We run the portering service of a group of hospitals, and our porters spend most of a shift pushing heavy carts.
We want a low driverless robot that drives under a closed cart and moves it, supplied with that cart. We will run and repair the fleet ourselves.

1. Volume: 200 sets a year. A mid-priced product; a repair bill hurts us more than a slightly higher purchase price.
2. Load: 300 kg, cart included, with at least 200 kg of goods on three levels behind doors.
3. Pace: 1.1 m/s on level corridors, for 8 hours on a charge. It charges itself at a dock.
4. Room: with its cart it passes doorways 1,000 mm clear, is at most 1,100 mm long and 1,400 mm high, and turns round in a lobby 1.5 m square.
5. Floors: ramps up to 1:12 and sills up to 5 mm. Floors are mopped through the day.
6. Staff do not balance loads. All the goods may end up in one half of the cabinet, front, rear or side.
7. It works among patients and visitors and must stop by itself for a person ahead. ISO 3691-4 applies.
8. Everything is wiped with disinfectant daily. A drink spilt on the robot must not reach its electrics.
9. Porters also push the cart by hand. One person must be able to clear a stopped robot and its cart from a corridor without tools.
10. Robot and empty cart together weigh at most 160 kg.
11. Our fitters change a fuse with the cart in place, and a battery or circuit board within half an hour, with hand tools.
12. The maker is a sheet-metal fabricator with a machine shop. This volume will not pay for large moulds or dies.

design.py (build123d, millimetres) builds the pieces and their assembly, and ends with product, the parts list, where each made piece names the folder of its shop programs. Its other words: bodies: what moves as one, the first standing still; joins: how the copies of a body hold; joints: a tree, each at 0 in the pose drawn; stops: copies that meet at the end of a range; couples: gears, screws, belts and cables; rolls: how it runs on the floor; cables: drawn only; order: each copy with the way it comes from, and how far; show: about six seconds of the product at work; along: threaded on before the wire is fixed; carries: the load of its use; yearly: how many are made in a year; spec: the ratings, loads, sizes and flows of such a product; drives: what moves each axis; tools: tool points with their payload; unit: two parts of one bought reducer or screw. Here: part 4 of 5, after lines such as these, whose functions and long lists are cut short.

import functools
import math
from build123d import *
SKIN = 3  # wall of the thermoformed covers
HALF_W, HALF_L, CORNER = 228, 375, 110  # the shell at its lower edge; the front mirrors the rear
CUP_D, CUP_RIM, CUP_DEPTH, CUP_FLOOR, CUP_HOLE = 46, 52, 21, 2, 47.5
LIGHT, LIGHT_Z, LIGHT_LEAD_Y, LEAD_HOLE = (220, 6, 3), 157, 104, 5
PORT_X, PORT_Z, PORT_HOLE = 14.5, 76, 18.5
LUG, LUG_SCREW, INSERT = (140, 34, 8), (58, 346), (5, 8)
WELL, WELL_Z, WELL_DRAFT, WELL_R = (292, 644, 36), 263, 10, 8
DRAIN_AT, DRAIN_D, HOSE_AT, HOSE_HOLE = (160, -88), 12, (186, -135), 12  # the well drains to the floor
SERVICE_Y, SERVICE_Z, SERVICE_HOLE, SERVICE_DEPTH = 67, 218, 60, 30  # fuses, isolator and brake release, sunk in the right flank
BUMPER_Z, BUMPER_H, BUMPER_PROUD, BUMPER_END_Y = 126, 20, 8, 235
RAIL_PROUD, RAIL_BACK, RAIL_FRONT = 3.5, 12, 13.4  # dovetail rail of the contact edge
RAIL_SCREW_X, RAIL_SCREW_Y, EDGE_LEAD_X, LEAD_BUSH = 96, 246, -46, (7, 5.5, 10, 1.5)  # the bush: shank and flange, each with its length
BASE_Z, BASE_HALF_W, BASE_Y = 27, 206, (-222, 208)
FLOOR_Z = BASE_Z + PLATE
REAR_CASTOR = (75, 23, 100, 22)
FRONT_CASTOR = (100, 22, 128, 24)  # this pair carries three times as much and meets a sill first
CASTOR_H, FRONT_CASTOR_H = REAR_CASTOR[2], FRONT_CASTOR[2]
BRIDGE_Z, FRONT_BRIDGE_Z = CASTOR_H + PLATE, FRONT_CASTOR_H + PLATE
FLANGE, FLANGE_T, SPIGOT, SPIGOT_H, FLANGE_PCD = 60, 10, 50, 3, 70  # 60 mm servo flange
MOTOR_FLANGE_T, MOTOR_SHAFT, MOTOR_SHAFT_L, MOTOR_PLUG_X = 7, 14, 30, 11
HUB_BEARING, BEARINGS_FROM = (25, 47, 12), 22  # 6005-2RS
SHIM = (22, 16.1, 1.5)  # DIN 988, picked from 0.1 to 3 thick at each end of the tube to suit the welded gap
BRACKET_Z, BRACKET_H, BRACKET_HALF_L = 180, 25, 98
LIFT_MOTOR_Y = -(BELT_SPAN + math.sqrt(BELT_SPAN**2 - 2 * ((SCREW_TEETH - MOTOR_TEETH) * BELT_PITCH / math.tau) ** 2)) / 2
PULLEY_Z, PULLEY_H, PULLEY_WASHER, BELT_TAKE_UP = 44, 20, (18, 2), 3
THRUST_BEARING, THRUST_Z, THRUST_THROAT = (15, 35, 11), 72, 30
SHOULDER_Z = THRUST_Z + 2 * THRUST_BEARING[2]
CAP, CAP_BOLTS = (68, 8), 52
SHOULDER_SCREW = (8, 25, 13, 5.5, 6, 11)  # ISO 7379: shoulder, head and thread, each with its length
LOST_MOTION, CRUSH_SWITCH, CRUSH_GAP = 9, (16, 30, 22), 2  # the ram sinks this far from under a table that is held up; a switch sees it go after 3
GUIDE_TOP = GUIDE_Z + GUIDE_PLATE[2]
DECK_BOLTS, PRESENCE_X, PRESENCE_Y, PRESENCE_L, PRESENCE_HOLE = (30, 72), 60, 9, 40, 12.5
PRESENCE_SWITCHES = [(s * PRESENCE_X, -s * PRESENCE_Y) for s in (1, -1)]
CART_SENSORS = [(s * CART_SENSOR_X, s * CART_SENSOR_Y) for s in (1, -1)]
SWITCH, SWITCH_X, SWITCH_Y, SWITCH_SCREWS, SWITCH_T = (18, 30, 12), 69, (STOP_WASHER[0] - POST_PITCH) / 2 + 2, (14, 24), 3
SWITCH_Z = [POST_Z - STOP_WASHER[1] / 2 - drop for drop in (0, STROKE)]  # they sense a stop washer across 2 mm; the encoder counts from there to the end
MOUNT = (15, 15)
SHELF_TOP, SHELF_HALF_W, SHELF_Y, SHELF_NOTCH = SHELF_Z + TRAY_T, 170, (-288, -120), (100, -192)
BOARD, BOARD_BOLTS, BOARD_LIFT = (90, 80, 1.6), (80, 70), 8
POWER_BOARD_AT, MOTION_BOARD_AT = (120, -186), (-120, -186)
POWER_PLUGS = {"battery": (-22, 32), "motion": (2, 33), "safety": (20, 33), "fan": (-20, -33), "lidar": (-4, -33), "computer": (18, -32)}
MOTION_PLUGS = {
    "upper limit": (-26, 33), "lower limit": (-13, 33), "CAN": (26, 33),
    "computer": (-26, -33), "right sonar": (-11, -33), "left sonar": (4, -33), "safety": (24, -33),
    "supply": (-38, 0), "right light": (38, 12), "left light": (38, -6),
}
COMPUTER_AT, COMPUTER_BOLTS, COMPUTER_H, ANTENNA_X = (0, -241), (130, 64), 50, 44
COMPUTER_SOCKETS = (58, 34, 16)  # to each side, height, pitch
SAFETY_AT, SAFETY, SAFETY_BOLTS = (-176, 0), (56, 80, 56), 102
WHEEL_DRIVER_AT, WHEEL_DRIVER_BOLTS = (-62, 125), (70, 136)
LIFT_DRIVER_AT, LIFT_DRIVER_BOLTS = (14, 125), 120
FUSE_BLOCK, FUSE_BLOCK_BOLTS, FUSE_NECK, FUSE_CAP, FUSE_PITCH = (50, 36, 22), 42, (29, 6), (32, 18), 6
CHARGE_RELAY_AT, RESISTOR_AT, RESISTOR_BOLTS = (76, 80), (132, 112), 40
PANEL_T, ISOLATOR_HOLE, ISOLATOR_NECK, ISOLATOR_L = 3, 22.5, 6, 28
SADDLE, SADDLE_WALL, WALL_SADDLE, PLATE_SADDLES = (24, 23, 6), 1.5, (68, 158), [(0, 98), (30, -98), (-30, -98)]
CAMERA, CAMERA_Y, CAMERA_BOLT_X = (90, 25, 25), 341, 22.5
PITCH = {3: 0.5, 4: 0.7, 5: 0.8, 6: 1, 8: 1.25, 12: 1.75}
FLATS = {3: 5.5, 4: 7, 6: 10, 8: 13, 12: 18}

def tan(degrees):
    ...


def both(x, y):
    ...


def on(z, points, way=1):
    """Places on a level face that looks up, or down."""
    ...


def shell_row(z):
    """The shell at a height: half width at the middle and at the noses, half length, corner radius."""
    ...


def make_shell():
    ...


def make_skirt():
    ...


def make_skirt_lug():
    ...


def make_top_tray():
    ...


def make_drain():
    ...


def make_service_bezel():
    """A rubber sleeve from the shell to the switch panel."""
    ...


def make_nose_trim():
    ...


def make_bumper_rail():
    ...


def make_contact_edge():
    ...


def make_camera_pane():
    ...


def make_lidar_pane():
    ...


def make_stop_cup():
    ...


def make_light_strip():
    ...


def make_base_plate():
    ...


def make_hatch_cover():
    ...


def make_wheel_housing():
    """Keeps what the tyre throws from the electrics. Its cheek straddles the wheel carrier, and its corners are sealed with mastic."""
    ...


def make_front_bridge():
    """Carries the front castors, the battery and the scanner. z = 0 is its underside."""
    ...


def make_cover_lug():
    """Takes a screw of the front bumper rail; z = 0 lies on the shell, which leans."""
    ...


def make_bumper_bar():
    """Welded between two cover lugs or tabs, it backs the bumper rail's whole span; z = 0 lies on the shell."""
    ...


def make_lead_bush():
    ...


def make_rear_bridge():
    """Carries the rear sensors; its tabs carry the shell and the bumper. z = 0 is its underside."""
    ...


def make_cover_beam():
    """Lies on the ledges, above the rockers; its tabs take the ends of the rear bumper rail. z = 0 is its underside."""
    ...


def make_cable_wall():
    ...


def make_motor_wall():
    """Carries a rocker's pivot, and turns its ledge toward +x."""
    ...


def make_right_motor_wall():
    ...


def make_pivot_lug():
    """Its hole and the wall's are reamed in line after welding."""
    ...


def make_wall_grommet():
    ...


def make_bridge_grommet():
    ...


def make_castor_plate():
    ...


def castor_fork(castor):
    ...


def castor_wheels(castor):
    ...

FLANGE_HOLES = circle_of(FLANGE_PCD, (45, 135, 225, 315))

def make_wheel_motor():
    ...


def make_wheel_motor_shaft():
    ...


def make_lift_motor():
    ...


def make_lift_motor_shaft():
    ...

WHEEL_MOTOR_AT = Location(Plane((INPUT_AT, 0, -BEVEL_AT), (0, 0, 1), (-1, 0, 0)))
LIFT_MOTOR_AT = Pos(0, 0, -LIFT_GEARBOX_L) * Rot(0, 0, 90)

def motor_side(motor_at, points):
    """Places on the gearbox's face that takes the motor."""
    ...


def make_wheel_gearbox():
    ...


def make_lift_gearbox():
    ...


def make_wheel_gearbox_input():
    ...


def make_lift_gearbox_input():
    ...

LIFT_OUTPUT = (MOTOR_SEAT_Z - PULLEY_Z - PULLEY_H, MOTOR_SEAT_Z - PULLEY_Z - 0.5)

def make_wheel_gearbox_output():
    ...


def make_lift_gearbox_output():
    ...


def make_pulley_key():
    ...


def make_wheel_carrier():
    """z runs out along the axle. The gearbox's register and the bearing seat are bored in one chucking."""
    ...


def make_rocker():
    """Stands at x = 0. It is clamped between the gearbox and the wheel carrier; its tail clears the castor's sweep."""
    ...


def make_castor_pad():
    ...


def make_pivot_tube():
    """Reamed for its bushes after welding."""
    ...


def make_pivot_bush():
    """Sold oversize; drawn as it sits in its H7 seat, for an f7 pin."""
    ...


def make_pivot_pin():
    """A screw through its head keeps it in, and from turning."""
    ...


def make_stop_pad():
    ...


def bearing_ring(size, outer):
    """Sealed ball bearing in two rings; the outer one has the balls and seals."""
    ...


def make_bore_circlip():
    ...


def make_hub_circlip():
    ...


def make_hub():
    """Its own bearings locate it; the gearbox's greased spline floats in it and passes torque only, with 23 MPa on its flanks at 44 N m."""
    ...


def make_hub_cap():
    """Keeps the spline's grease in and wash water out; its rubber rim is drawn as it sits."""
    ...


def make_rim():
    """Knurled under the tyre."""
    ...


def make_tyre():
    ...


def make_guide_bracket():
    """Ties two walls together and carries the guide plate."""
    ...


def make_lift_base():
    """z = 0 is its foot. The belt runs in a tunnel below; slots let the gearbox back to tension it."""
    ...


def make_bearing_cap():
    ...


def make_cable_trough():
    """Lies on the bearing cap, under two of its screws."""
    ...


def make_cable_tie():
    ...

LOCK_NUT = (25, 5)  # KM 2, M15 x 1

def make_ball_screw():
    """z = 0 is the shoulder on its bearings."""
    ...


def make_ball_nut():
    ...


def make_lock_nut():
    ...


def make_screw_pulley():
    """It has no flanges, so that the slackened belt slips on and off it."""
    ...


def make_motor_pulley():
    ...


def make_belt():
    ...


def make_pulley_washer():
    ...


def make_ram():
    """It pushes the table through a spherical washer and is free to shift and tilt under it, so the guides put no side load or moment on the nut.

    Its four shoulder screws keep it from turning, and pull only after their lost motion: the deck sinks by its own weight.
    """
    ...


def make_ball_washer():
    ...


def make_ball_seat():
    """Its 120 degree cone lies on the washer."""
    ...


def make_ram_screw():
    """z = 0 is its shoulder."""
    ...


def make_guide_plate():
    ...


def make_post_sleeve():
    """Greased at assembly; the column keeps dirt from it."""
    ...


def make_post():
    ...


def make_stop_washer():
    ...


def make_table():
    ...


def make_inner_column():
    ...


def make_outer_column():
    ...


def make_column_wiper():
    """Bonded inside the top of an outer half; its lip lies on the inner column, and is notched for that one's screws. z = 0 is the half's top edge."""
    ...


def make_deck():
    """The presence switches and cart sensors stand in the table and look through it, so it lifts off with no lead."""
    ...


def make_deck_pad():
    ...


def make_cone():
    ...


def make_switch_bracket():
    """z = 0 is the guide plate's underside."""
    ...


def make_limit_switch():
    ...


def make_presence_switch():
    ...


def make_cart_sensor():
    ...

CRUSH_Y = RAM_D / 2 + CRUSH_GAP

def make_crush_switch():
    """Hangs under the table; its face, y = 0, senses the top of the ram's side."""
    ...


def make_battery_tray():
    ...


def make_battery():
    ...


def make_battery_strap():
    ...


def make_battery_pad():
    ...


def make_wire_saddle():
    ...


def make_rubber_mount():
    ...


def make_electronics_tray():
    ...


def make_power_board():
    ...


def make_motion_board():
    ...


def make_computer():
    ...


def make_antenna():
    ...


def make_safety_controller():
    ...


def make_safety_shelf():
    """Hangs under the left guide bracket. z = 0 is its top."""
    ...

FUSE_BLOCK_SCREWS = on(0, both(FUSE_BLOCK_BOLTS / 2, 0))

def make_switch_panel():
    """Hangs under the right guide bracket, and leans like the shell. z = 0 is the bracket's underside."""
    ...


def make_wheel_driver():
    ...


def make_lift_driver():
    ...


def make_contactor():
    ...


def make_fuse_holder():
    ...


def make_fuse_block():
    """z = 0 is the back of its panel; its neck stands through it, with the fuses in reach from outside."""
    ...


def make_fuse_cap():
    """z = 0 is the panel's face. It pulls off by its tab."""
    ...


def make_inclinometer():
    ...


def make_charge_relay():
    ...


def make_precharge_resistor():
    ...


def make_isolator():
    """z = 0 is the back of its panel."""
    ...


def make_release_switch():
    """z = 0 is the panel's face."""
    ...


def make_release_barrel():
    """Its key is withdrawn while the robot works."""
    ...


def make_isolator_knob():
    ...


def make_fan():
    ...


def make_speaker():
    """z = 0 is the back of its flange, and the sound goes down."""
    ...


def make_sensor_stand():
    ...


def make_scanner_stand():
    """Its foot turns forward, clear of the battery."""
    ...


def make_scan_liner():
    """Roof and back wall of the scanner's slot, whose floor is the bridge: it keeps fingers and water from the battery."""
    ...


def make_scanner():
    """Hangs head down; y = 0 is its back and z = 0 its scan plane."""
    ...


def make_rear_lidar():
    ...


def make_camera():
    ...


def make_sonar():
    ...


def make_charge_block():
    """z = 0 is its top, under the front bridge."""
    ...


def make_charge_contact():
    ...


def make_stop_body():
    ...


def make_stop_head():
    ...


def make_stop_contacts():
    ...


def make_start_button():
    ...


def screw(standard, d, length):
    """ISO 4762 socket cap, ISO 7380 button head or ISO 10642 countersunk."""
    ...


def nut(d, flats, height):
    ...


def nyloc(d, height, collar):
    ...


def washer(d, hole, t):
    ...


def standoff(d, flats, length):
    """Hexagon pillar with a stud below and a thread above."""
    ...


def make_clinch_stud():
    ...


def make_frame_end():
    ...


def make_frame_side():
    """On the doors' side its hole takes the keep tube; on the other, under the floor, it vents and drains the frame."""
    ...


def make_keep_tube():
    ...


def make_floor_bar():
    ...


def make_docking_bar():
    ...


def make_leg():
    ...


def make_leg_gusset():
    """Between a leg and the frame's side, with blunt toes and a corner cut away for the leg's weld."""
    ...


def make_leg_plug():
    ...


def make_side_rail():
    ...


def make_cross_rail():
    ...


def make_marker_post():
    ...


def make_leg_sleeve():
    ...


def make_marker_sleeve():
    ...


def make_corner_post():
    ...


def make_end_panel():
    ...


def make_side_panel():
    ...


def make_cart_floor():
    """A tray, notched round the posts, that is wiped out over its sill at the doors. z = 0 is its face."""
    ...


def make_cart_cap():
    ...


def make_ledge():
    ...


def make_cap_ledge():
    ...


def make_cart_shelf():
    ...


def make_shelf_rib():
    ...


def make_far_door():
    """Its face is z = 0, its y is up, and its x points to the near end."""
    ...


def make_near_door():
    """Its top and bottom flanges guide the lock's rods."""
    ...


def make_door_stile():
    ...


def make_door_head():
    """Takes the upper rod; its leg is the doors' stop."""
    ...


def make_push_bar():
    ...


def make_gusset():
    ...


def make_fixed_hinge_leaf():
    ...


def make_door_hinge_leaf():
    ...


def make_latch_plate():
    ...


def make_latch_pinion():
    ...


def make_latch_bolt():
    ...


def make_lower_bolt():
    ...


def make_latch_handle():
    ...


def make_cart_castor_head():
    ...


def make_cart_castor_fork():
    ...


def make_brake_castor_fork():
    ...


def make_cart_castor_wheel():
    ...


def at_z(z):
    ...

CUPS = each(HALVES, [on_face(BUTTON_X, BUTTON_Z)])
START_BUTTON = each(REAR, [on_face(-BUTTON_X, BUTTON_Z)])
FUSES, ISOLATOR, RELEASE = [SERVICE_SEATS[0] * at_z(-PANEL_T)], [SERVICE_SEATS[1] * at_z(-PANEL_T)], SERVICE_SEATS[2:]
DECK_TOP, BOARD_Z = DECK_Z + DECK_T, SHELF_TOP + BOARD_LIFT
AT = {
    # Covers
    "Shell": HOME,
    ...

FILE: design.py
CAP_HEAD, BUTTON_HEAD, FLAT_HEAD = 4762, 7380, 10642
# Screws that clamp only metal take medium threadlocker; the others, those of the covers among them, have a dry nylon locking patch
SCREWS = {
    (CAP_HEAD, 3, 5): ("Strap screw",),
    (CAP_HEAD, 3, 6): ("Board screw", "Unit screw", "Safety screw", "Liner screw"),
    (CAP_HEAD, 3, 8): ("Speaker screw", "Camera screw", "Fuse block screw"),
    (CAP_HEAD, 3, 16): ("Fan screw",),
    (CAP_HEAD, 3, 25): ("Switch screw",),
    (CAP_HEAD, 3, 30): ("Crush switch screw",),
    (CAP_HEAD, 4, 8): ("Floor screw", "Mount screw", "Beam screw", "Keeper screw"),
    (CAP_HEAD, 4, 10): ("Scanner stand screw",),
    (CAP_HEAD, 4, 12): ("Sleeve screw", "Pulley screw", "Switch bracket screw", "Lug screw", "Wing screw", "Handle screw"),
    (CAP_HEAD, 5, 8): ("Stand screw",),
    (CAP_HEAD, 5, 16): ("Wheel motor screw", "Lift motor screw", "Block screw"),
    (CAP_HEAD, 5, 20): ("Seat screw", "Cap screw"),
    (CAP_HEAD, 6, 12): ("Castor screw", "Front castor screw"),
    (CAP_HEAD, 6, 20): ("Nut screw",),
    (CAP_HEAD, 6, 30): ("Wheel gearbox screw",),
    (CAP_HEAD, 8, 20): ("Bracket screw", "Stop screw"),
    (CAP_HEAD, 8, 30): ("Plate screw",),
    (BUTTON_HEAD, 4, 6): ("Hatch screw", "Housing screw"),
    (BUTTON_HEAD, 4, 8): ("Column screw", "Column foot screw", "Latch screw"),
    (BUTTON_HEAD, 4, 10): ("Skirt screw", "Tray screw"),
    (BUTTON_HEAD, 4, 16): ("Front lug screw",),
    (BUTTON_HEAD, 6, 16): ("Wheel screw",),
    (FLAT_HEAD, 4, 10): ("Battery tray screw", "Lidar screw"),
    (FLAT_HEAD, 4, 12): ("Rail screw",),
    (FLAT_HEAD, 6, 16): ("Lift base screw",),
    (FLAT_HEAD, 5, 20): ("Cone screw",),
    (FLAT_HEAD, 8, 25): ("Deck screw",),
    (FLAT_HEAD, 12, 30): ("Post screw",),
}
SCREW_SIZE = {name: size for size, names in SCREWS.items() for name in names}


def placed(name, piece):
    return [place * piece for place in AT[name]]


def screws(name):
    return placed(name, screw(*SCREW_SIZE[name]))


if __name__ == "__main__":
    assembly = Compound(children=[
        *placed("Shell", make_shell()),  # Shell
        *placed("Skirt", make_skirt()),  # Skirt
        *placed("Skirt lug", make_skirt_lug()),  # Skirt lug
        *placed("Lug insert", washer(INSERT[0], 4, -INSERT[1])),  # Lug insert
        *screws("Lug screw"),  # Lug screw
        *placed("Lug standoff", standoff(4, FLATS[4], FRONT_CASTOR_H - BRIDGE_Z - LUG[2])),  # Lug standoff
        *screws("Front lug screw"),  # Front lug screw
        *screws("Skirt screw"),  # Skirt screw
        *placed("Top tray", make_top_tray()),  # Top tray
        *placed("Tray standoff", standoff(4, FLATS[4], WELL_Z - SKIN - GUIDE_TOP)),  # Tray standoff
        *screws("Tray screw"),  # Tray screw
        *placed("Tray washer", washer(9, 4.3, 0.8)),  # Tray washer
        *placed("Drain", make_drain()),  # Drain
        *placed("Drain nut", nut(DRAIN_D, 17, 4)),  # Drain nut
        *placed("Service bezel", make_service_bezel()),  # Service bezel
        *placed("Nose trim", make_nose_trim()),  # Nose trim
        *placed("Bumper rail", make_bumper_rail()),  # Bumper rail
        *screws("Rail screw"),  # Rail screw
        *placed("Contact edge", make_contact_edge()),  # Contact edge
        *placed("Camera pane", make_camera_pane()),  # Camera pane
        *placed("Lidar pane", make_lidar_pane()),  # Lidar pane
        *placed("Light strip", make_light_strip()),  # Light strip
        *placed("Stop cup", make_stop_cup()),  # Stop cup
        *placed("Stop body", make_stop_body()),  # Stop body
        *placed("Stop head", make_stop_head()),  # Stop head
        *placed("Stop contacts", make_stop_contacts()),  # Stop contacts
        *placed("Stop nut", washer(29, 22, 6)),  # Stop nut
        *placed("Start button", make_start_button()),  # Start button
        *placed("Button nut", nut(22, 25, 3)),  # Button nut
        *placed("Sonar", make_sonar()),  # Sonar
        *placed("Sonar nut", nut(18, 24, 4)),  # Sonar nut
        *placed("Base plate", make_base_plate()),  # Base plate
        *placed("Front bridge", make_front_bridge()),  # Front bridge
        *placed("Rear bridge", make_rear_bridge()),  # Rear bridge
        *placed("Cover lug", make_cover_lug()),  # Cover lug
        *placed("Bumper bar", make_bumper_bar()),  # Bumper bar
        *placed("Lead bush", make_lead_bush()),  # Lead bush
        *placed("Wheel housing", make_wheel_housing()),  # Wheel housing
        *screws("Housing screw"),  # Housing screw
        *placed("Cover beam", make_cover_beam()),  # Cover beam
        *screws("Beam screw"),  # Beam screw
        *placed("Motor wall", make_motor_wall()),  # Motor wall
        *placed("Right motor wall", make_right_motor_wall()),  # Right motor wall
        *placed("Pivot lug", make_pivot_lug()),  # Pivot lug
        *placed("Cable wall", make_cable_wall()),  # Cable wall
        *placed("Wall grommet", make_wall_grommet()),  # Wall grommet
        *placed("Bridge grommet", make_bridge_grommet()),  # Bridge grommet
        *placed("Hatch cover", make_hatch_cover()),  # Hatch cover
        *screws("Hatch screw"),  # Hatch screw
        *placed("Castor plate", make_castor_plate()),  # Castor plate
        *placed("Castor fork", castor_fork(REAR_CASTOR)),  # Castor fork
        *placed("Castor wheels", castor_wheels(REAR_CASTOR)),  # Castor wheels
        *screws("Castor screw"),  # Castor screw
        *placed("Front castor plate", make_castor_plate()),  # Front castor plate
        *placed("Front castor fork", castor_fork(FRONT_CASTOR)),  # Front castor fork
        *placed("Front castor wheels", castor_wheels(FRONT_CASTOR)),  # Front castor wheels
        *screws("Front castor screw"),  # Front castor screw
        *placed("Wheel carrier", make_wheel_carrier()),  # Wheel carrier
        *placed("Wheel gearbox", make_wheel_gearbox()),  # Wheel gearbox
        *placed("Wheel gearbox output", make_wheel_gearbox_output()),  # Wheel gearbox output
        *placed("Hub", make_hub()),  # Hub
        *placed("Wheel motor", make_wheel_motor()),  # Wheel motor
        *placed("Wheel motor shaft", make_wheel_motor_shaft()),  # Wheel motor shaft
        *placed("Wheel gearbox input", make_wheel_gearbox_input()),  # Wheel gearbox input
        *placed("Hub bearing outer", bearing_ring(HUB_BEARING, True)),  # Hub bearing outer
        *placed("Hub bearing inner", bearing_ring(HUB_BEARING, False)),  # Hub bearing inner
        *placed("Rim", make_rim()),  # Rim
        *placed("Tyre", make_tyre()),  # Tyre
        *screws("Wheel motor screw"),  # Wheel motor screw
        *screws("Wheel gearbox screw"),  # Wheel gearbox screw
        *placed("Hub cap", make_hub_cap()),  # Hub cap
        *placed("Bore circlip", make_bore_circlip()),  # Bore circlip
        *placed("Hub circlip", make_hub_circlip()),  # Hub circlip
        *screws("Wheel screw"),  # Wheel screw
        *placed("Rocker", make_rocker()),  # Rocker
        *placed("Castor pad", make_castor_pad()),  # Castor pad
        *placed("Pivot tube", make_pivot_tube()),  # Pivot tube
        *placed("Pivot bush", make_pivot_bush()),  # Pivot bush
        *placed("Pivot shim", washer(*SHIM)),  # Pivot shim
        *placed("Pivot pin", make_pivot_pin()),  # Pivot pin
        *screws("Keeper screw"),  # Keeper screw
        *placed("Stop pad", make_stop_pad()),  # Stop pad
        *placed("Guide bracket", make_guide_bracket()),  # Guide bracket
        *screws("Bracket screw"),  # Bracket screw
        *placed("Lift base", make_lift_base()),  # Lift base
        *screws("Lift base screw"),  # Lift base screw
        *placed("Thrust bearing outer", bearing_ring(THRUST_BEARING, True)),  # Thrust bearing outer
        *placed("Thrust bearing inner", bearing_ring(THRUST_BEARING, False)),  # Thrust bearing inner
        *placed("Bearing cap", make_bearing_cap()),  # Bearing cap
        *placed("Cable trough", make_cable_trough()),  # Cable trough
        *placed("Cable tie", make_cable_tie()),  # Cable tie
        *screws("Cap screw"),  # Cap screw
        *placed("Ball screw", make_ball_screw()),  # Ball screw
        *placed("Lock nut", make_lock_nut()),  # Lock nut
        *placed("Screw pulley", make_screw_pulley()),  # Screw pulley
        *placed("Motor pulley", make_motor_pulley()),  # Motor pulley
        *placed("Pulley key", make_pulley_key()),  # Pulley key
        *placed("Pulley washer", make_pulley_washer()),  # Pulley washer
        *screws("Pulley screw"),  # Pulley screw
        *placed("Belt", make_belt()),  # Belt
        *placed("Lift gearbox", make_lift_gearbox()),  # Lift gearbox
        *placed("Lift gearbox output", make_lift_gearbox_output()),  # Lift gearbox output
        *placed("Seat washer", washer(10, 5.3, 1)),  # Seat washer
        *screws("Seat screw"),  # Seat screw
        *placed("Lift motor", make_lift_motor()),  # Lift motor
        *placed("Lift motor shaft", make_lift_motor_shaft()),  # Lift motor shaft
        *placed("Lift gearbox input", make_lift_gearbox_input()),  # Lift gearbox input
        *screws("Lift motor screw"),  # Lift motor screw
        *placed("Ball nut", make_ball_nut()),  # Ball nut
        *placed("Ram", make_ram()),  # Ram
        *screws("Nut screw"),  # Nut screw
        *placed("Guide plate", make_guide_plate()),  # Guide plate
        *screws("Plate screw"),  # Plate screw
        *placed("Post sleeve", make_post_sleeve()),  # Post sleeve
        *screws("Sleeve screw"),  # Sleeve screw
        *placed("Post", make_post()),  # Post
        *placed("Stop washer", make_stop_washer()),  # Stop washer
        *screws("Stop screw"),  # Stop screw
        *placed("Switch bracket", make_switch_bracket()),  # Switch bracket
        *screws("Switch bracket screw"),  # Switch bracket screw
        *placed("Limit switch", make_limit_switch()),  # Limit switch
        *screws("Switch screw"),  # Switch screw
        *placed("Table", make_table()),  # Table
        *screws("Post screw"),  # Post screw
        *placed("Ball washer", make_ball_washer()),  # Ball washer
        *placed("Ball seat", make_ball_seat()),  # Ball seat
        *placed("Ram screw", make_ram_screw()),  # Ram screw
        *placed("Inner column", make_inner_column()),  # Inner column
        *screws("Column screw"),  # Column screw
        *placed("Outer column", make_outer_column()),  # Outer column
        *placed("Column wiper", make_column_wiper()),  # Column wiper
        *screws("Column foot screw"),  # Column foot screw
        *placed("Deck", make_deck()),  # Deck
        *screws("Deck screw"),  # Deck screw
        *placed("Deck pad", make_deck_pad()),  # Deck pad
        *placed("Cone", make_cone()),  # Cone
        *screws("Cone screw"),  # Cone screw
        *placed("Presence switch", make_presence_switch()),  # Presence switch
        *placed("Cart sensor", make_cart_sensor()),  # Cart sensor
        *placed("Presence nut", nut(12, 17, 4)),  # Presence nut
        *placed("Crush switch", make_crush_switch()),  # Crush switch
        *screws("Crush switch screw"),  # Crush switch screw
        *placed("Wheel driver", make_wheel_driver()),  # Wheel driver
        *placed("Lift driver", make_lift_driver()),  # Lift driver
        *placed("Contactor", make_contactor()),  # Contactor
        *placed("Fuse holder", make_fuse_holder()),  # Fuse holder
        *placed("Fuse block", make_fuse_block()),  # Fuse block
        *placed("Fuse cap", make_fuse_cap()),  # Fuse cap
        *screws("Fuse block screw"),  # Fuse block screw
        *placed("Inclinometer", make_inclinometer()),  # Inclinometer
        *placed("Charge relay", make_charge_relay()),  # Charge relay
        *placed("Precharge resistor", make_precharge_resistor()),  # Precharge resistor
        *screws("Floor screw"),  # Floor screw
        *placed("Isolator", make_isolator()),  # Isolator
        *placed("Isolator nut", nut(22, 27, 5)),  # Isolator nut
        *placed("Isolator knob", make_isolator_knob()),  # Isolator knob
        *placed("Release switch", make_release_switch()),  # Release switch
        *placed("Release barrel", make_release_barrel()),  # Release barrel
        *placed("Release nut", washer(29, 22, 6)),  # Release nut
        *placed("Switch panel", make_switch_panel()),  # Switch panel
        *placed("Safety shelf", make_safety_shelf()),  # Safety shelf
        *screws("Wing screw"),  # Wing screw
        *placed("Battery tray", make_battery_tray()),  # Battery tray
        *screws("Battery tray screw"),  # Battery tray screw
        *placed("Battery", make_battery()),  # Battery
        *placed("Battery strap", make_battery_strap()),  # Battery strap
        *placed("Battery pad", make_battery_pad()),  # Battery pad
        *screws("Strap screw"),  # Strap screw
        *placed("Wire saddle", make_wire_saddle()),  # Wire saddle
        *placed("Rubber mount", make_rubber_mount()),  # Rubber mount
        *placed("Electronics tray", make_electronics_tray()),  # Electronics tray
        *screws("Mount screw"),  # Mount screw
        *placed("Board standoff", standoff(3, FLATS[3], BOARD_LIFT)),  # Board standoff
        *placed("Power board", make_power_board()),  # Power board
        *placed("Motion board", make_motion_board()),  # Motion board
        *screws("Board screw"),  # Board screw
        *placed("Computer", make_computer()),  # Computer
        *placed("Antenna", make_antenna()),  # Antenna
        *placed("Safety controller", make_safety_controller()),  # Safety controller
        *screws("Safety screw"),  # Safety screw
        *screws("Unit screw"),  # Unit screw
        *placed("Fan", make_fan()),  # Fan
        *screws("Fan screw"),  # Fan screw
        *placed("Speaker", make_speaker()),  # Speaker
        *screws("Speaker screw"),  # Speaker screw
        *placed("Sensor stand", make_sensor_stand()),  # Sensor stand
        *screws("Stand screw"),  # Stand screw
        *placed("Scanner stand", make_scanner_stand()),  # Scanner stand
        *screws("Scanner stand screw"),  # Scanner stand screw

        *placed("Scan liner", make_scan_liner()),  # Scan liner
        *screws("Liner screw"),  # Liner screw
        *placed("Scanner", make_scanner()),  # Scanner
        *placed("Rear lidar", make_rear_lidar()),  # Rear lidar
        *screws("Lidar screw"),  # Lidar screw
        *placed("Camera", make_camera()),  # Camera
        *screws("Camera screw"),  # Camera screw
        *placed("Charge block", make_charge_block()),  # Charge block
        *screws("Block screw"),  # Block screw
        *placed("Charge contact", make_charge_contact()),  # Charge contact
        *placed("Contact washer", washer(12, 6.4, 1.6)),  # Contact washer
        *placed("Contact nut", nyloc(6, 5.2, 1.8)),  # Contact nut
        *placed("Frame end", make_frame_end()),  # Frame end
        *placed("Frame side", make_frame_side()),  # Frame side
        *placed("Keep tube", make_keep_tube()),  # Keep tube
        *placed("Floor bar", make_floor_bar()),  # Floor bar
        *placed("Docking bar", make_docking_bar()),  # Docking bar
        *placed("Leg", make_leg()),  # Leg
        *placed("Leg plug", make_leg_plug()),  # Leg plug
        *placed("Leg gusset", make_leg_gusset()),  # Leg gusset
        *placed("Side rail", make_side_rail()),  # Side rail
        *placed("Cross rail", make_cross_rail()),  # Cross rail
        *placed("Marker post", make_marker_post()),  # Marker post
        *placed("Leg sleeve", make_leg_sleeve()),  # Leg sleeve
        *placed("Marker sleeve", make_marker_sleeve()),  # Marker sleeve
        *placed("Corner post", make_corner_post()),  # Corner post
        *placed("Cart floor", make_cart_floor()),  # Cart floor
        *placed("End panel", make_end_panel()),  # End panel
        *placed("Side panel", make_side_panel()),  # Side panel
        *placed("Ledge", make_ledge()),  # Ledge
        *placed("Cap ledge", make_cap_ledge()),  # Cap ledge
        *placed("Cart shelf", make_cart_shelf()),  # Cart shelf
        *placed("Shelf rib", make_shelf_rib()),  # Shelf rib
        *placed("Cart cap", make_cart_cap()),  # Cart cap
        *placed("Cap stud", make_clinch_stud()),  # Cap stud
        *placed("Cap nut", nyloc(4, 3.2, 1.8)),  # Cap nut
        *placed("Near door", make_near_door()),  # Near door
        *placed("Far door", make_far_door()),  # Far door
        *placed("Door stile", make_door_stile()),  # Door stile
        *placed("Door head", make_door_head()),  # Door head
        *placed("Fixed hinge leaf", make_fixed_hinge_leaf()),  # Fixed hinge leaf
        *placed("Door hinge leaf", make_door_hinge_leaf()),  # Door hinge leaf
        *placed("Latch plate", make_latch_plate()),  # Latch plate
        *placed("Latch bolt", make_latch_bolt()),  # Latch bolt
        *placed("Lower bolt", make_lower_bolt()),  # Lower bolt
        *placed("Latch pinion", make_latch_pinion()),  # Latch pinion
        *placed("Latch handle", make_latch_handle()),  # Latch handle
        *screws("Latch screw"),  # Latch screw
        *screws("Handle screw"),  # Handle screw
        *placed("Gusset", make_gusset()),  # Gusset
        *placed("Push bar", make_push_bar()),  # Push bar
        *placed("Cart castor head", make_cart_castor_head()),  # Cart castor head
        *placed("Brake castor fork", make_brake_castor_fork()),  # Brake castor fork
        *placed("Cart castor fork", make_cart_castor_fork()),  # Cart castor fork
        *placed("Cart castor wheel", make_cart_castor_wheel()),  # Cart castor wheel
    ])


# Cables

BEND = 3.3  # radius of a bend, in diameters
RED, BLACK, ORANGE, GREEN, GREY, YELLOW, BLUE = (colour + " plastic" for colour in ("red", "black", "orange", "green", "grey", "yellow", "blue"))


def run(d, body, *corners):
    """Straight lengths and bends, all fast to one body."""
    points = [Vector(p) for p in corners]
    ways = [(b - a).normalized() for a, b in zip(points, points[1:])]
    stations = [(points[0], ways[0])]
    for p, a, b in zip(points[1:], ways, ways[1:]):
        back = BEND * d * tan(a.get_angle(b) / 2)
        stations += [(p - a * back, a), (p + b * back, b)]
    return [[body, [round(v, 2) for v in p], [round(v, 4) for v in way]] for p, way in (*stations, (points[-1], ways[-1]))]


def lead(d, finish, *corners):
    return {"d": d, "finish": finish, "through": run(d, "chassis", *corners)}


def moving_lead(d, finish, body, start, *corners):
    """Starts on a body that moves, and hangs in a loop before the chassis holds it."""
    return {"d": d, "finish": finish, "through": run(d, body, *start) + run(d, "chassis", *corners)}


def drop(board_at, plug, z, aside=0):
    """Down from a height into a board's plug."""
    x, y = board_at[0] + plug[0] + aside, board_at[1] + plug[1]
    return (x, y, z), (x, y, BOARD_Z + BOARD[2])


def to_power(plug, z, aside=0):
    return drop(POWER_BOARD_AT, POWER_PLUGS[plug], z, aside)


def to_motion(plug, z):
    return drop(MOTION_BOARD_AT, MOTION_PLUGS[plug], z)


def to_safety(end, column, row, y):
    """In from y to a terminal at the safety controller's front (1) or rear (-1); columns count from the inside, rows from below."""
    x, z = SAFETY_AT[0] + 18 - 12 * column, BRACKET_Z + 18 + 14 * row
    return (x, y, z), (x, SAFETY_AT[1] + end * (SAFETY[1] / 2 + 6), z)


def to_fuse(across, deep, y):
    """In from y to the fuse block's front end, across from its middle and deep behind its panel."""
    x, end, z = (FUSES[0] * Pos(FUSE_BLOCK[0] / 2, across, -deep)).position
    return (x, y, z), (x, end, z)


def from_fuse(along_y, deep, z):
    """Out of the fuse block's top, up to a height."""
    x, y, top = (FUSES[0] * Pos(along_y, FUSE_BLOCK[1] / 2, -deep)).position
    return (x, y, top), (x, y, z)


def to_computer(x, socket):
    """In from one side, straight for the length of a plug; the sockets count from the rear."""
    side, z, pitch = COMPUTER_SOCKETS
    y = COMPUTER_AT[1] + (socket - 1.5) * pitch
    return (x, y, SHELF_TOP + z), (math.copysign(side - 2, x), y, SHELF_TOP + z)


def to_driver(x, y, z):
    return (x, y, z), (x, y, FLOOR_Z + 38)


def along(x, z, *ys):
    return [(x, y, z) for y in ys]


def table_lead(start, way, lane, *corners):
    """From the table down through the guide plate's cable way, in a loop to a wall's saddle, and on. lane is its (x, z) in the saddle."""
    (x, z), y = lane, WALL_SADDLE[0]
    return moving_lead(3, GREY, "lift", [*start, (*way, PRESENCE_Z - 32), (*way, 212)], (x, y - 36, z), *corners)


def stop_terminals(half, *out):
    return [tuple((CUPS[half] * Pos(x, 0, -CUP_DEPTH - 40)).position) for x in out]


def to_isolator(terminal, y):
    """In from the front to its upper (1) or lower (-1) stud."""
    x, stud_y, z = (ISOLATOR[0] * Pos(0, 12 * terminal, -ISOLATOR_L - 4)).position
    return (x, y, z), (x, stud_y + 5, z)


def to_relay(x, y, z):
    """Down onto the charge relay; its inputs are at the left (-1) and its plus pole at the front (1)."""
    x, y = CHARGE_RELAY_AT[0] + 12 * x, CHARGE_RELAY_AT[1] + 10 * y
    return (x, y, z), (x, y, FLOOR_Z + 28)


POWER_X, PLUGS_X = WHEEL_DRIVER_AT[0] + 34, WHEEL_DRIVER_AT[0] - 34
LIFT_POWER_Y, LIFT_PLUGS_Y = LIFT_DRIVER_AT[1] - 42, LIFT_DRIVER_AT[1] + 46
EDGE_Y, LIGHT_X, SONAR_Y, PRESENCE_Z = HALF_L + RAIL_PROUD, shell_row(LIGHT_Z)[0], -348, DECK_TOP - PRESENCE_L - 6
TROUGH_X, TROUGH_LOW, TROUGH_HIGH = CAP_BOLTS / 2, 115, 125  # the thick leads lie below, the thin ones on them

# Rails
#   25.6 V drives: battery, 60 A fuse, isolator, two contactors in series, wheel driver; 52 A rated, 100 A for seconds. Every lead ahead
#     of a branch fuse is 10 mm2. The resistor bridges the second contactor, which closes once the drivers' capacitors are charged.
#   25.6 V lift: from the second contactor through 15 A to the lift driver; 2.5 mm2, 10 A
#   25.6 V controls: from the isolator through 5 A to the power board; safety controller, coils, scanner, inclinometer, the table's five sensors, both converters; 1.5 mm2, 3 A
#   25.6 V brake release: from the isolator through 3 A, the key switch, the third contact of both stop buttons and the safety controller's relay, all in
#     series, to the wheel driver's release input. Key, isolator or either stop closes the brakes again, and so does the relay, which is shut at rest and
#     opens above 0.5 m/s or 2% of slope. The battery keeps a reserve for it.
#   12 V, 3 A, from the power board's first converter: rear lidar, fan, and the motion board with its light bars and limit switches
#   12 V, 3 A, from its second converter: the computer, whose USB gives the cameras 5 V
#   5 V and 3.3 V, 0.2 A, from the motion board's regulators: sonars, and its own chips
#   29.2 V, 10 A charge: contacts, charge relay, 15 A, isolator. The contacts are dead until the dock's voltage closes the relay.
# Each motor has one cable for its windings and brake (wheels 4 mm2 for 20 A, lift 1.5 mm2 for 10 A) and one for its encoder, both to its driver; a second
# cable from each wheel's encoder plug goes straight to the safety controller. The drivers and the battery share the motion board's CAN bus. Limit switches
# and sonars are inputs of the motion board; the lidars' data, the cameras and the speaker are on the computer.
# Safety controller
#   Inputs: stop buttons, start button, contact edges, scanner, rear lidar, both wheels' safety encoders, inclinometer, cart sensors, presence switches,
#     crush switch, the key switch's NC contact, the contactors' mirror contacts, and DOCK from the motion board. Outputs: both contactors, ramp request and
#     safe torque off of each driver, the field sets, the brake release's relay, and SAFE and CART to the motion board. The three lines to and from that
#     board are at 24 V and pass its optocouplers.
#   A stop button, a contact edge or the key drops both contactors, and the brakes close; only pressing and releasing the start button closes them again.
#     A lidar only has the drivers ramp down and then takes their torque off, with the contactors closed.
#   It picks the field ahead of robot or cart by the wheels' safe speed, the presence switches and the slope. The stopping ways include 0.15 s of response and
#     are those of the worst load allowed, 125 kg in the cart's front half, with skidding tyres: grip 0.6 dry, 0.3 mopped.
#       speed      slope to   field with cart   stops in              field without   stops in
#       1.26 m/s   2%         2.7 m             2.4 m mopped          1.0 m           0.8 m mopped
#       0.6 m/s    2%         0.9 m             0.6 m mopped          0.4 m           0.25 m mopped
#       0.3 m/s    5%         0.9 m             0.75 m mopped         0.4 m           0.1 m mopped
#       0.3 m/s    1:12       0.9 m             0.6 m, dry only       0.4 m           0.1 m mopped
#     Over 2% it holds the speed to 0.3 m/s, and over 9% it stops. The drivers speed up at 0.3 m/s2.
#   With DOCK, and under 0.15 m/s only, it picks a field that ends short of the cart's legs and rails. It holds reversing and turning on the spot to that
#     speed too, with the rear lidar's field reaching 0.4 m behind the push bar. Where a field is muted, on the last 50 mm to the charger, the speed is
#     0.02 m/s, and the robot stops within 2.5 of the contact edge's 4.5 mm.
#   The lift runs only at a standstill while both cart sensors see the docking bar; travel with the deck up needs both presence switches. Once these have let
#     go of the cart, the crush switch takes the lift's torque off within 6 of the ram's 9 mm of lost motion, so a hand under the deck bears only its 95 N.
CABLES = [
    # Supply, on the right
    lead(6, RED, (150, 161, 199), (184, 161, 199), (184, 161, 140), (188, 184, 100), (188, 184, 63)),  # battery to fuse
    lead(6, RED, (164, 184, 63), (164, 184, 118), (156, 92, 118), *to_isolator(-1, 92)),  # fuse to isolator
    lead(6, RED, *to_isolator(1, 102)[::-1], (160, 102, 130), (176, 161, 130), (176, 161, 91)),  # isolator to contactor
    lead(6, RED, (176, 136, 87), (176, 125, 87)),  # between the contactors
    lead(6, RED, (171, 100, 87), (136, 100, 90), (136, 162, 92), *to_driver(POWER_X, 162, 92)),  # contactor to wheel driver
    lead(6, BLACK, (150, 141, 199), (188, 141, 199), (188, 141, 102), (113, 154, 101), *to_driver(POWER_X, 138, 101)),  # battery minus
    lead(2.5, RED, (132, 124, 49), (132, 124, 68), (156, 124, 87), (171, 120, 87)),  # precharge resistor
    lead(2.5, RED, (132, 100, 49), (132, 100, 64), (150, 90, 86), (173, 96, 87)),  # and its other end
    lead(6, RED, (181, 161, 87), (204, 161, 87), (204, 140, 140), (176, 128, 180), *to_fuse(10, 16, 128)),  # from the isolator's side of the contactors to the bar of three fuses
    lead(6, RED, (176, 100, 91), (176, 100, 130), (174, 114, 170), *to_fuse(-10, 16, 114)),  # to the lift's fuse
    lead(4, RED, *to_fuse(-10, 6, 108)[::-1], (183, 108, 112), (146, 147, 96), (80, 147, 94), *to_driver(8, LIFT_POWER_Y, 94)),  # lift driver's supply
    lead(4, BLACK, *to_driver(POWER_X, 110, 86)[::-1], *to_driver(-6, LIFT_POWER_Y, 86)),  # and its return
    lead(3, RED, *from_fuse(10, 17, 250), (146, 30, 250), (146, -100, 244), (96, -126, 200), *to_power("battery", 186, -2)),  # controls' supply
    lead(3, BLACK, *to_driver(POWER_X, 126, 108)[::-1], (90, 143, 100), (130, 149, 98), (122, 104, 155), (122, -104, 155), (112, -112, 178), (102, -120, 191), *to_power("battery", 191, 2)),  # and its return
    lead(4, RED, (PORT_X, 304, 76), (PORT_X, 280, 76), (63, 230, 76), (63, 192, 76), (52, 176, 76), (52, 110, 76), *to_relay(-1, 1, 76)),  # charge plus
    lead(4, BLACK, (-PORT_X, 304, 76), (-PORT_X, 280, 76), (57, 224, 76), (57, 194, 76), (46, 178, 76), (46, 90, 76), *to_relay(-1, -1, 76)),  # charge minus
    lead(4, RED, *to_relay(1, 1, 78)[::-1], (88, 152, 78), (150, 152, 78), (150, 136, 112), (183, 120, 124), *to_fuse(10, 6, 120)),  # relay to fuse
    lead(4, BLACK, *to_relay(1, -1, 85)[::-1], (40, 112, 85), *to_driver(POWER_X, 118, 85)),  # and its return
    lead(3, RED, *from_fuse(-10, 6, 249), (164, -SERVICE_Y, 249), (164, -SERVICE_Y, 225.5)),  # fuse to key switch
    # Motors
    moving_lead(11, ORANGE, "right rocker", along(63, 117, -139, -134), *along(TROUGH_X, TROUGH_LOW, -66, 64), *to_driver(POWER_X, 96, TROUGH_LOW)),  # right motor and brake
    moving_lead(11, ORANGE, "left rocker", along(-63, 117, -139, -134), (POWER_X, -66, TROUGH_LOW), *to_driver(POWER_X, 81, TROUGH_LOW)),  # left motor and brake
    moving_lead(5, GREEN, "right rocker", [(82, -139, 119), (82, -124, 119), (66, -114, 129)], (40, -100, 129), *along(18, TROUGH_HIGH, -86, 58), (-16, 112, TROUGH_HIGH), *to_driver(PLUGS_X, 112, TROUGH_HIGH)),  # right encoder
    moving_lead(5, GREEN, "left rocker", [(-82, -139, 119), (-82, -124, 119), (-66, -114, 129)], (-40, -100, 129), *along(-18, TROUGH_HIGH, -86, 96), *to_driver(PLUGS_X, 96, TROUGH_HIGH)),  # left encoder
    lead(8, ORANGE, (37, LIFT_MOTOR_Y - MOTOR_PLUG_X, 191), (37, LIFT_MOTOR_Y - MOTOR_PLUG_X, 142), (34, -104, 140), (TROUGH_X, -76, TROUGH_HIGH), *to_driver(TROUGH_X, LIFT_POWER_Y, TROUGH_HIGH)),  # lift motor and brake
    lead(5, GREEN, (37, LIFT_MOTOR_Y + MOTOR_PLUG_X, 191), (37, LIFT_MOTOR_Y + MOTOR_PLUG_X, 152), (42, -112, 146), (33, -84, TROUGH_HIGH), *to_driver(33, LIFT_POWER_Y, TROUGH_HIGH)),  # lift encoder
    lead(4, BLUE, (148, 243, 199), (168, 243, 199), (168, 243, 146), (164, 192, 146), (146, 192, 104), (130, 176, 93), *to_driver(30, LIFT_PLUGS_Y, 90)),  # CAN, battery
    lead(4, BLUE, *to_driver(16, LIFT_PLUGS_Y, 85)[::-1], (-20, 186, 85), *to_driver(PLUGS_X, 178, 85)),  # CAN, between the drivers
    lead(4, BLUE, *to_driver(PLUGS_X, 148, 96)[::-1], (-124, 148, 96), (-124, 100, 152), (-124, -100, 152), (-94, -118, 188), *to_motion("CAN", 188)),  # CAN, motion board
    # Safety controller, on the left
    lead(5, YELLOW, *stop_terminals(0, 19, 40), (44, 284, 226), (-160, 284, 226), *to_safety(1, 0, 2, 100)),  # front stop
    lead(7, YELLOW, (-30, 312, 200), (-60, 312, 200), (-100, 286, 206), (-162, 286, 206), *to_safety(1, 0, 1, 100)),  # scanner: supply, outputs and field set
    lead(3, YELLOW, (EDGE_LEAD_X, EDGE_Y, BUMPER_Z), (EDGE_LEAD_X, 358, BUMPER_Z), (EDGE_LEAD_X, 300, 112), *along(-60, 100, 230, 188), (-100, 173, 98), (-182, 173, 98), (-182, 104, 146), *to_safety(1, 2, 0, 80)),  # front contact edge
    lead(5, YELLOW, *to_driver(PLUGS_X, 156, 92)[::-1], (-140, 156, 92), (-150, 112, 140), *to_safety(1, 1, 1, 96)),  # wheel driver: ramp request and torque off
    lead(3, RED, *to_driver(PLUGS_X, 166, 90)[::-1], (-160, 166, 90), (-168, 120, 130), (-182, 112, 170), *to_safety(1, 2, 1, 100)),  # its release input
    lead(4, YELLOW, (-178, 116, FLOOR_Z + 22), (-178, 116, 80), (-203, 118, 130), (-203, 104, 190), *to_safety(1, 3, 1, 92)),  # inclinometer
    lead(4, YELLOW, *to_driver(2, LIFT_PLUGS_Y, 108)[::-1], (-60, 164, 108), (-113, 162, 103), (-140, 162, 103), (-194, 162, 116), (-194, 110, 160), *to_safety(1, 3, 0, 76)),  # lift driver: ramp request and torque off
    table_lead([(*PRESENCE_SWITCHES[0], PRESENCE_Z), (*PRESENCE_SWITCHES[0], 310)], (59, 4), (94, 165), (94, 100, 165), (40, 100, 192), (-80, 100, 192), (-100, 109, 198), (-158, 109, 198), *to_safety(1, 0, 0, 80)[1:]),  # presence switch
    table_lead([(*CART_SENSORS[0], PRESENCE_Z), (*CART_SENSORS[0], 310)], (65, 4), (99, 165), (99, 105, 165), (40, 105, 186), (-146, 107, 184), (-170, 124, 204), *to_safety(1, 1, 2, 112)),  # cart sensor
    table_lead([(0, CRUSH_Y + CRUSH_SWITCH[1], 324), (0, 76, 324), (34, 76, 322), (34, 34, 316), (48, 15, 310)], (55, 6), (89, 165),
               (89, 95, 165), (40, 95, 186), (-80, 95, 184), (-104, 111, 179), (-150, 111, 179), (-182, 126, 200), *to_safety(1, 2, 2, 112)),  # crush switch
    table_lead([(*PRESENCE_SWITCHES[1], PRESENCE_Z), (*PRESENCE_SWITCHES[1], 310)], (-60, 4), (-94, 165), (-94, 88, 165), (-98, 104, 190), (-150, 104, 190), *to_safety(1, 1, 0, 72)),  # presence switch
    table_lead([(*CART_SENSORS[1], PRESENCE_Z), (*CART_SENSORS[1], 310)], (-65, -2), (-100, 160), (-100, 108, 160), (-146, 106, 174), (-194, 120, 186), *to_safety(1, 3, 2, 108)),  # cart sensor
    moving_lead(5, YELLOW, "right rocker", [(89, -139, 119), (89, -118, 119), (89, -112, 146)], (89, -107, 168), (89, -106, 186), (-146, -106, 186), *to_safety(-1, 0, 0, -84)),  # right safety encoder
    moving_lead(5, YELLOW, "left rocker", [(-89, -139, 119), (-89, -118, 119), (-92, -112, 140)], (-98, -111, 160), (-104, -111, 178), (-166, -111, 180), *to_safety(-1, 1, 0, -76)),  # left safety encoder
    lead(4, YELLOW, (-28, -320, 187), (-66, -320, 190), (-72, -284, 214), (-168, -226, 232), *to_safety(-1, 1, 2, -100)),  # rear lidar: safe outputs
    lead(3, YELLOW, *[tuple((START_BUTTON[0] * at_z(z)).position) for z in (-30, -44)], (0, -270, 230), (-10, -210, 240), (-150, -150, 216), *to_safety(-1, 0, 1, -100)),  # start button
    lead(5, YELLOW, *stop_terminals(1, -19, -40), (-160, -230, 240), *to_safety(-1, 0, 2, -100)),  # rear stop
    lead(3, YELLOW, (-EDGE_LEAD_X, -EDGE_Y, BUMPER_Z), (-EDGE_LEAD_X, -345, BUMPER_Z), (-84, -312, BUMPER_Z), (-84, -312, 180), (-172, -270, 192), (-176, -140, 198), *to_safety(-1, 2, 0, -90)),  # rear contact edge
    lead(3, YELLOW, (157, 151, 50), (144, 145, 50), (128, 130, 80), (129, 104, 150), (129, -116, 150), (129, -116, 248), (-194, -116, 248), (-194, -100, 198), *to_safety(-1, 3, 0, -70)[1:]),  # contactor's coil and mirror contact
    lead(3, YELLOW, (160, 100, 50), (146, 86, 50), (134, 84, 155), (134, -110, 155), (140, -110, 170), (140, -110, 248), (120, -110, 253), (-194, -108, 253), *to_safety(-1, 3, 1, -90)),  # the other contactor's
    lead(5, YELLOW, (150.5, -SERVICE_Y, 214), (141, -SERVICE_Y, 224), (134, -110, 232), (-140, -110, 232), *to_safety(-1, 1, 1, -90)),  # key switch: release feed and NC contact
    lead(4, BLACK, *to_power("safety", 240)[::-1], (110, -118, 240), (-130, -118, 240), *to_safety(-1, 2, 2, -90)),  # its supply
    lead(5, GREY, *to_motion("safety", 228)[::-1], (-150, -170, 222), *to_safety(-1, 2, 1, -120)),  # to and from the motion board
    # Controls and sensors
    lead(5, GREEN, (-30, 312, 180), (-56, 312, 180), (-90, 286, 180), (-156, 286, 180), (-156, 130, 172), *along(-126, 164, 100, -100), *along(-106, 208, -130, -205), *to_computer(-126, 1)),  # scanner, Ethernet
    lead(4, BLACK, (-45, CAMERA_Y, 238), (-70, CAMERA_Y, 238), (-120, 300, 188), (-164, 290, 188), (-164, 126, 170), *along(-134, 164, 96, -96), *along(-112, 216, -128, -205), *to_computer(-136, 0)),  # front camera
    lead(5, GREEN, (28, -320, 187), (118, -320, 190), *to_computer(118, 0)),  # rear lidar, Ethernet
    lead(3, BLACK, (28, -335, 176), (60, -335, 176), (112, -290, 184), *to_power("lidar", 184)),  # rear lidar, supply
    lead(4, BLACK, (45, -CAMERA_Y, 238), (66, -CAMERA_Y, 238), (70, -300, 220), (130, -280, 206), *to_computer(130, 1)),  # rear camera
    lead(3, BLACK, (62, -282, 124), (62, -302, 124), (80, -302, 208), (110, -246, 208), *to_computer(110, 3)),  # speaker
    lead(2, BLACK, (124, -246, 167), (124, -236, 167), (104, -236, 183), *to_power("fan", 183)),  # fan
    lead(4, BLACK, *to_computer(122, 2)[::-1], *to_power("computer", 196)),  # computer's supply
    lead(4, BLACK, *to_computer(-108, 2)[::-1], *to_motion("computer", 196)),  # USB to the motion board
    lead(4, BLACK, *to_power("motion", 222)[::-1], (70, -122, 222), (-70, -122, 222), (-130, -128, 226), *to_motion("supply", 208)),  # motion board's supply
    lead(3, GREY, (PORT_X, SONAR_Y, 77), (PORT_X, -296, 77), (-60, -296, 77), (-60, -296, 182), (-116, -250, 184), *to_motion("left sonar", 184)),  # sonar
    lead(3, GREY, (-PORT_X, SONAR_Y, 77), (-PORT_X, -304, 77), (-62, -304, 77), (-62, -304, 178), (-131, -256, 184), *to_motion("right sonar", 184)),  # sonar
    lead(3, GREY, *along(60, SWITCH_Z[0], SWITCH_Y + SWITCH[1], -1), (100, -1, 188), *along(100, 164, -40, -96), (50, -100, 196), (-80, -100, 198), (-100, -112, 198), (-146, -112, 198), *to_motion("upper limit", 198)),  # upper limit switch
    lead(3, GREY, *along(60, SWITCH_Z[1], SWITCH_Y + SWITCH[1], -1), (94, -1, 140), *along(94, 158, -40, -92), (50, -95, 190), (-70, -95, 190), (-100, -138, 194), *to_motion("lower limit", 194)),  # lower limit switch
    lead(2.5, BLACK, (LIGHT_X, LIGHT_LEAD_Y, LIGHT_Z), (190, LIGHT_LEAD_Y, LIGHT_Z), (128, 100, 172), (128, 78, 166), (128, -92, 166), (116, -112, 200), (70, -117, 204), (-64, -117, 204), *to_motion("right light", 190)),  # light bar
    lead(2.5, BLACK, (-LIGHT_X, -LIGHT_LEAD_Y, LIGHT_Z), (-190, -LIGHT_LEAD_Y, LIGHT_Z), (-172, -134, 188), (-124, -176, 190), *to_motion("left light", 190)),  # light bar
    lead(10, BLACK, (*DRAIN_AT, WELL_Z - 24), (*DRAIN_AT, 190), (*HOSE_AT, 110), (*HOSE_AT, BASE_Z - 2)),  # drain hose
]


# Pieces

MADE = {
    ("ABS", "white plastic"): ("Shell", "Skirt", "Skirt lug", "Leg sleeve", "Marker sleeve"),
    ("ABS", "black plastic"): ("Top tray",),
    ("ABS", "#f0a83c plastic"): ("Stop cup",),
    ("PC", "#101418 plastic"): ("Camera pane", "Lidar pane"),
    ("acetal (POM)", "black plastic"): ("Cone", "Charge block"),
    ("TPU", "#2a3032 plastic"): ("Tyre",),
    ("rubber", "black rubber"): ("Stop pad", "Deck pad"),
    ("foam", "black rubber"): ("Battery pad",),
    ("aluminium 6063-T6", "polished aluminium"): ("Nose trim",),
    ("aluminium 6063-T6", "aluminium"): ("Bumper rail",),
    ("aluminium 6061-T6", "aluminium"): ("Wheel carrier", "Rim", "Guide bracket", "Lift base", "Ram", "Guide plate", "Table"),
    ("aluminium 6061-T6", "black anodised aluminium"): ("Deck",),
    ("aluminium 5052-H32", "aluminium"): ("Electronics tray", "Safety shelf", "Wheel housing"),
    ("aluminium 5052-H32", "black paint"): ("Scan liner", "Switch panel"),
    ("structural steel S355", "black paint"): ("Base plate", "Front bridge", "Rear bridge", "Bumper bar", "Rocker", "Castor pad"),
    ("mild steel S235", "black paint"): ("Motor wall", "Right motor wall", "Cable wall", "Pivot lug", "Cover lug", "Pivot tube"),
    ("mild steel S235", "zinc steel"): ("Pulley washer", "Stop washer", "Bearing cap"),
    ("steel DC01", "zinc steel"): ("Battery tray", "Battery strap", "Sensor stand", "Scanner stand", "Cover beam", "Switch bracket", "Hatch cover", "Cable trough"),
    ("steel DC01", "#739094 paint"): ("Outer column",),
    ("steel DC01", "#9ea8a7 paint"): ("Inner column",),
    ("steel C45", "blackened steel"): ("Hub",),
    ("steel C45", "chrome"): ("Pivot pin", "Post"),
    ("phosphor bronze", "bronze"): ("Post sleeve",),
    ("copper", "nickel"): ("Charge contact",),
    ("FR4", "green"): ("Power board", "Motion board"),
    ("stainless steel 304", "polished stainless steel"): (
        "Frame end", "Frame side", "Keep tube", "Floor bar", "Docking bar", "Leg", "Leg plug", "Leg gusset", "Side rail", "Cross rail", "Marker post", "Corner post", "Cart floor",
        "End panel", "Side panel", "Ledge", "Cap ledge", "Cart shelf", "Shelf rib", "Near door", "Far door", "Door stile", "Door head", "Gusset", "Push bar"),
    ("stainless steel 304", "#bbcdd1 paint"): ("Cart cap",),
}
STANDARD = {
    **{name: f"ISO{standard} M{d}x{length}" for name, (standard, d, length) in SCREW_SIZE.items()},
    "Seat washer": "ISO7089 M5", "Contact washer": "ISO7089 M6", "Contact nut": "ISO7040 M6",
    "Tray washer": "NYLON M4", "Cap nut": "ISO10511 M4",
    "Cap stud": "STUD M4x10", "Lug insert": "INSERT M4x8", "Hub bearing outer": "BEARING 6005", "Hub bearing inner": "BEARING 6005",
}


def thread(male, d, start, end, pitch=None):
    """Along z."""
    return {"male": male, "d": d, "pitch": pitch or PITCH[d], "from": [0, 0, start], "to": [0, 0, end]}


def tapped(places, d, depth, pitch=None):
    return [{"male": False, "d": d, "pitch": pitch or PITCH[d], "from": tuple(p.position), "to": tuple((p * at_z(-depth)).position)} for p in places]


def unit(sold_as, material, **parts):
    """A bought unit; each of its pieces is (finish, grams, threads...)."""
    return {
        name.replace("_", " "): {"bought": sold_as, "material": material, "finish": finish, "grams": grams, **({"threads": threads} if threads else {})}
        for name, (finish, grams, *threads) in parts.items()
    }


def gearbox_threads(motor_at, d):
    return tapped(on(0, FLANGE_HOLES), d, FLANGE_T) + tapped(motor_side(motor_at, FLANGE_HOLES), 5, FLANGE_T)


PIECES = {
    **{name: {"folder": name.lower().replace(" ", "_"), "material": material, "finish": finish} for (material, finish), names in MADE.items() for name in names},
    **{name: {"bought": sold_as} for name, sold_as in STANDARD.items()},
    **unit("servo motor 60 mm, 24 V 400 W, 1.27 N m, 3000 rpm, with SIL 2 sine-cosine safety encoder and 1.5 N m spring brake", "steel", Wheel_motor=("black paint", 1350), Wheel_motor_shaft=("steel", 450)),
    **unit("servo motor 60 mm, 24 V 200 W, 0.64 N m, 3000 rpm, with 2500-line encoder and 1.5 N m spring brake", "steel", Lift_motor=("black paint", 1080), Lift_motor_shaft=("steel", 320)),
    **unit("right-angle planetary gearbox 60 mm, 20:1, 44 N m, splined shaft DIN 5480 W16 x 0.8, greased and lip-sealed", "steel", Wheel_gearbox=("aluminium", 1350, *gearbox_threads(WHEEL_MOTOR_AT, 6)),
           Wheel_gearbox_input=("steel", 120), Wheel_gearbox_output=("steel", 430)),
    **unit("planetary gearbox 60 mm, 5:1, 40 N m, greased and lip-sealed", "steel", Lift_gearbox=("aluminium", 620, *gearbox_threads(LIFT_MOTOR_AT, 5)),
           Lift_gearbox_input=("steel", 80), Lift_gearbox_output=("steel", 200, *tapped([at_z(LIFT_OUTPUT[1])], 4, 10))),
    **unit("ball screw and nut 20 x 5, thread 200 long, end machined, 15.2 kN", "bearing steel", Ball_nut=("grey steel", 338),
           Ball_screw=("bright steel", 520, thread(True, 15, PULLEY_Z + PULLEY_H - SHOULDER_Z, THRUST_Z + 2 - SHOULDER_Z, 1), *tapped(on(PULLEY_Z + 0.5 - SHOULDER_Z, [(0, 0)], -1), 4, 10))),
    **unit("angular contact ball bearing 7202 BE-2RZ, 15 x 35 x 11", "bearing steel", Thrust_bearing_outer=("steel", 33), Thrust_bearing_inner=("steel", 12)),
    **unit("bearing lock nut KM 2, M15 x 1, self-locking", "steel", Lock_nut=("blackened steel", 10, thread(False, 15, 0, LOCK_NUT[1], 1))),
    **unit("timing pulley HTD 5M, 36 teeth, 15 wide, no flanges, bore 12 with keyway", "aluminium", Screw_pulley=("aluminium", 119)),
    **unit("timing pulley HTD 5M, 18 teeth, 15 wide, bore 12 with keyway", "steel", Motor_pulley=("blackened steel", 66)),
    **unit("timing belt HTD 5M, 15 wide, endless, 450 long, 90 teeth", "rubber", Belt=("black rubber", 23)),
    **unit("sealing end cap 19 x 6, rubber-covered", "rubber NBR", Hub_cap=("black rubber", 2)),
    **unit("shim ring DIN 988 16 x 22 x 1.5", "steel", Pivot_shim=("steel", 2)),
    **unit("parallel key DIN 6885 A 4 x 4 x 16", "steel", Pulley_key=("steel", 1.9)),
    **unit("internal circlip DIN 472, 47 x 1.75", "spring steel", Bore_circlip=("blackened steel", 7)),
    **unit("external circlip DIN 471, 25 x 1.2", "spring steel", Hub_circlip=("blackened steel", 2)),
    **unit("steel-backed PTFE flanged bush 16 x 18 x 12, flange 24", "steel", Pivot_bush=("grey steel", 6.5)),
    **unit("spherical washer DIN 6319 C 21, hardened", "steel", Ball_washer=("blackened steel", 24)),
    **unit("conical seat DIN 6319 D 23.2, hardened", "steel", Ball_seat=("blackened steel", 32)),
    **unit("shoulder screw ISO 7379 8 x 25, M6", "steel", Ram_screw=("blackened steel", 17, thread(True, SHOULDER_SCREW[4], -SHOULDER_SCREW[5], 0))),
    **unit("twin-wheel swivel castor 75 mm, plate 94 x 76, 200 kg", "steel", Castor_plate=("zinc steel", 330), Castor_fork=("zinc steel", 330), Castor_wheels=("#2c3638 plastic", 340)),
    **unit("twin-wheel swivel castor 100 mm, plate 94 x 76, 250 kg", "steel", Front_castor_plate=("zinc steel", 330), Front_castor_fork=("zinc steel", 390), Front_castor_wheels=("#2c3638 plastic", 560)),
    **unit("rubber sleeve grommet for a 60 mm hole in a 3 mm wall, 30 long", "rubber", Service_bezel=("black rubber", 15)),
    **unit("self-adhesive lip seal 5 x 10, 375 long", "rubber EPDM", Column_wiper=("black rubber", 7)),
    **unit("drain fitting M12 x 1 with a tail for 6 mm hose", "PA6", Drain=("black plastic", 2, thread(True, DRAIN_D, -12, 0, 1))),
    **unit("swivel castor 100 x 30, stem M12, 150 kg, two of four with brake", "zinc steel", Cart_castor_head=("zinc steel", 82, thread(True, 12, 0, 22)),
           Cart_castor_fork=("zinc steel", 190), Brake_castor_fork=("zinc steel", 218), Cart_castor_wheel=("#6c7078 plastic", 280)),
    **unit("rubber grommet for a 44 mm hole in 6 mm plate", "rubber", Wall_grommet=("black rubber", 5)),
    **unit("rubber grommet for a 22 mm hole in 6 mm plate", "rubber", Bridge_grommet=("black rubber", 2.5)),
    **unit("push-in rubber cable bush for a 7 mm hole, bore 5", "rubber", Lead_bush=("black rubber", 0.3)),
    **unit("wire saddle 24 x 23, nylon, self-adhesive", "PA6", Wire_saddle=("white plastic", 1.7)),
    **unit("cable tie 4.8 x 160, nylon", "PA6", Cable_tie=("black plastic", 1)),
    **unit("rubber buffer mount 15 x 15 M4, stud and tapped hole", "rubber and steel", Rubber_mount=("black rubber", 8, thread(True, 4, -10, 0), thread(False, 4, MOUNT[1], MOUNT[1] - 7))),
    **unit("hexagon standoff M4 x 40, male-female", "brass", Tray_standoff=("brass", 14, thread(True, 4, -8, 0), thread(False, 4, 40, 30))),
    **unit("hexagon standoff M4 x 14, male-female", "brass", Lug_standoff=("brass", 5, thread(True, 4, -8, 0), thread(False, 4, 14, 4))),
    **unit("hexagon standoff M3 x 8, male-female", "brass", Board_standoff=("brass", 2, thread(True, 3, -6, 0), thread(False, 3, BOARD_LIFT, 2))),
    **unit("lithium iron phosphate battery 25.6 V 40 Ah, with protection board, thermistor and CAN", "steel", Battery=("dark blue paint", 9500)),
    **unit("covered fuse holder with 60 A 32 V bolt-down fuse and terminal boots", "PA6", Fuse_holder=("black plastic", 60)),
    **unit("sealed panel fuse block 32 V with pull-off cap, four ways, with mini blade fuses of 15, 5, 15 and 3 A", "PA6",
           Fuse_block=("black plastic", 62, *tapped(FUSE_BLOCK_SCREWS, 3, 8)), Fuse_cap=("black plastic", 6)),
    **unit("voltage-sensing charge relay 24 V 20 A, with blocking diode", "PA6", Charge_relay=("black plastic", 60)),
    **unit("aluminium-clad resistor 10 ohm 25 W", "aluminium", Precharge_resistor=("aluminium", 14)),
    **unit("key switch 22 mm, 24 V 5 A, key comes out only when off, 2 NO and 1 NC", "PA6", Release_switch=("black plastic", 30, thread(True, 22, -16, -0.5, 1.5)), Release_barrel=("nickel", 20)),
    **unit("battery isolator switch 100 A 48 V, with knob", "PA6", Isolator=("black plastic", 110, thread(True, 22, 0, PANEL_T + ISOLATOR_NECK, 1.5)), Isolator_knob=("red plastic", 10)),
    **unit("sealed DC contactor 100 A, coil 24 V 4 W, with mirror contact and terminal boots", "PA6", Contactor=("black plastic", 190)),

    **unit("two-channel servo driver 24 V, 2 x 25 A, 50 A peak, CAN, safe torque off, encoder outputs, brake outputs with release input", "aluminium", Wheel_driver=("black paint", 650)),
    **unit("servo driver 24 V, 12 A, 30 A peak, CAN, safe torque off, brake output", "aluminium", Lift_driver=("black paint", 300)),
    **unit("fanless computer 12 V 25 W, Ethernet, USB, Wi-Fi", "aluminium", Computer=("dark grey paint", 850, *[{**t, "male": True} for t in tapped(on(COMPUTER_H + 7, both(ANTENNA_X, 0)), 6, 7)])),
    **unit("Wi-Fi stub antenna, SMA", "PA6", Antenna=("black plastic", 6, thread(False, 6, 0, 8))),
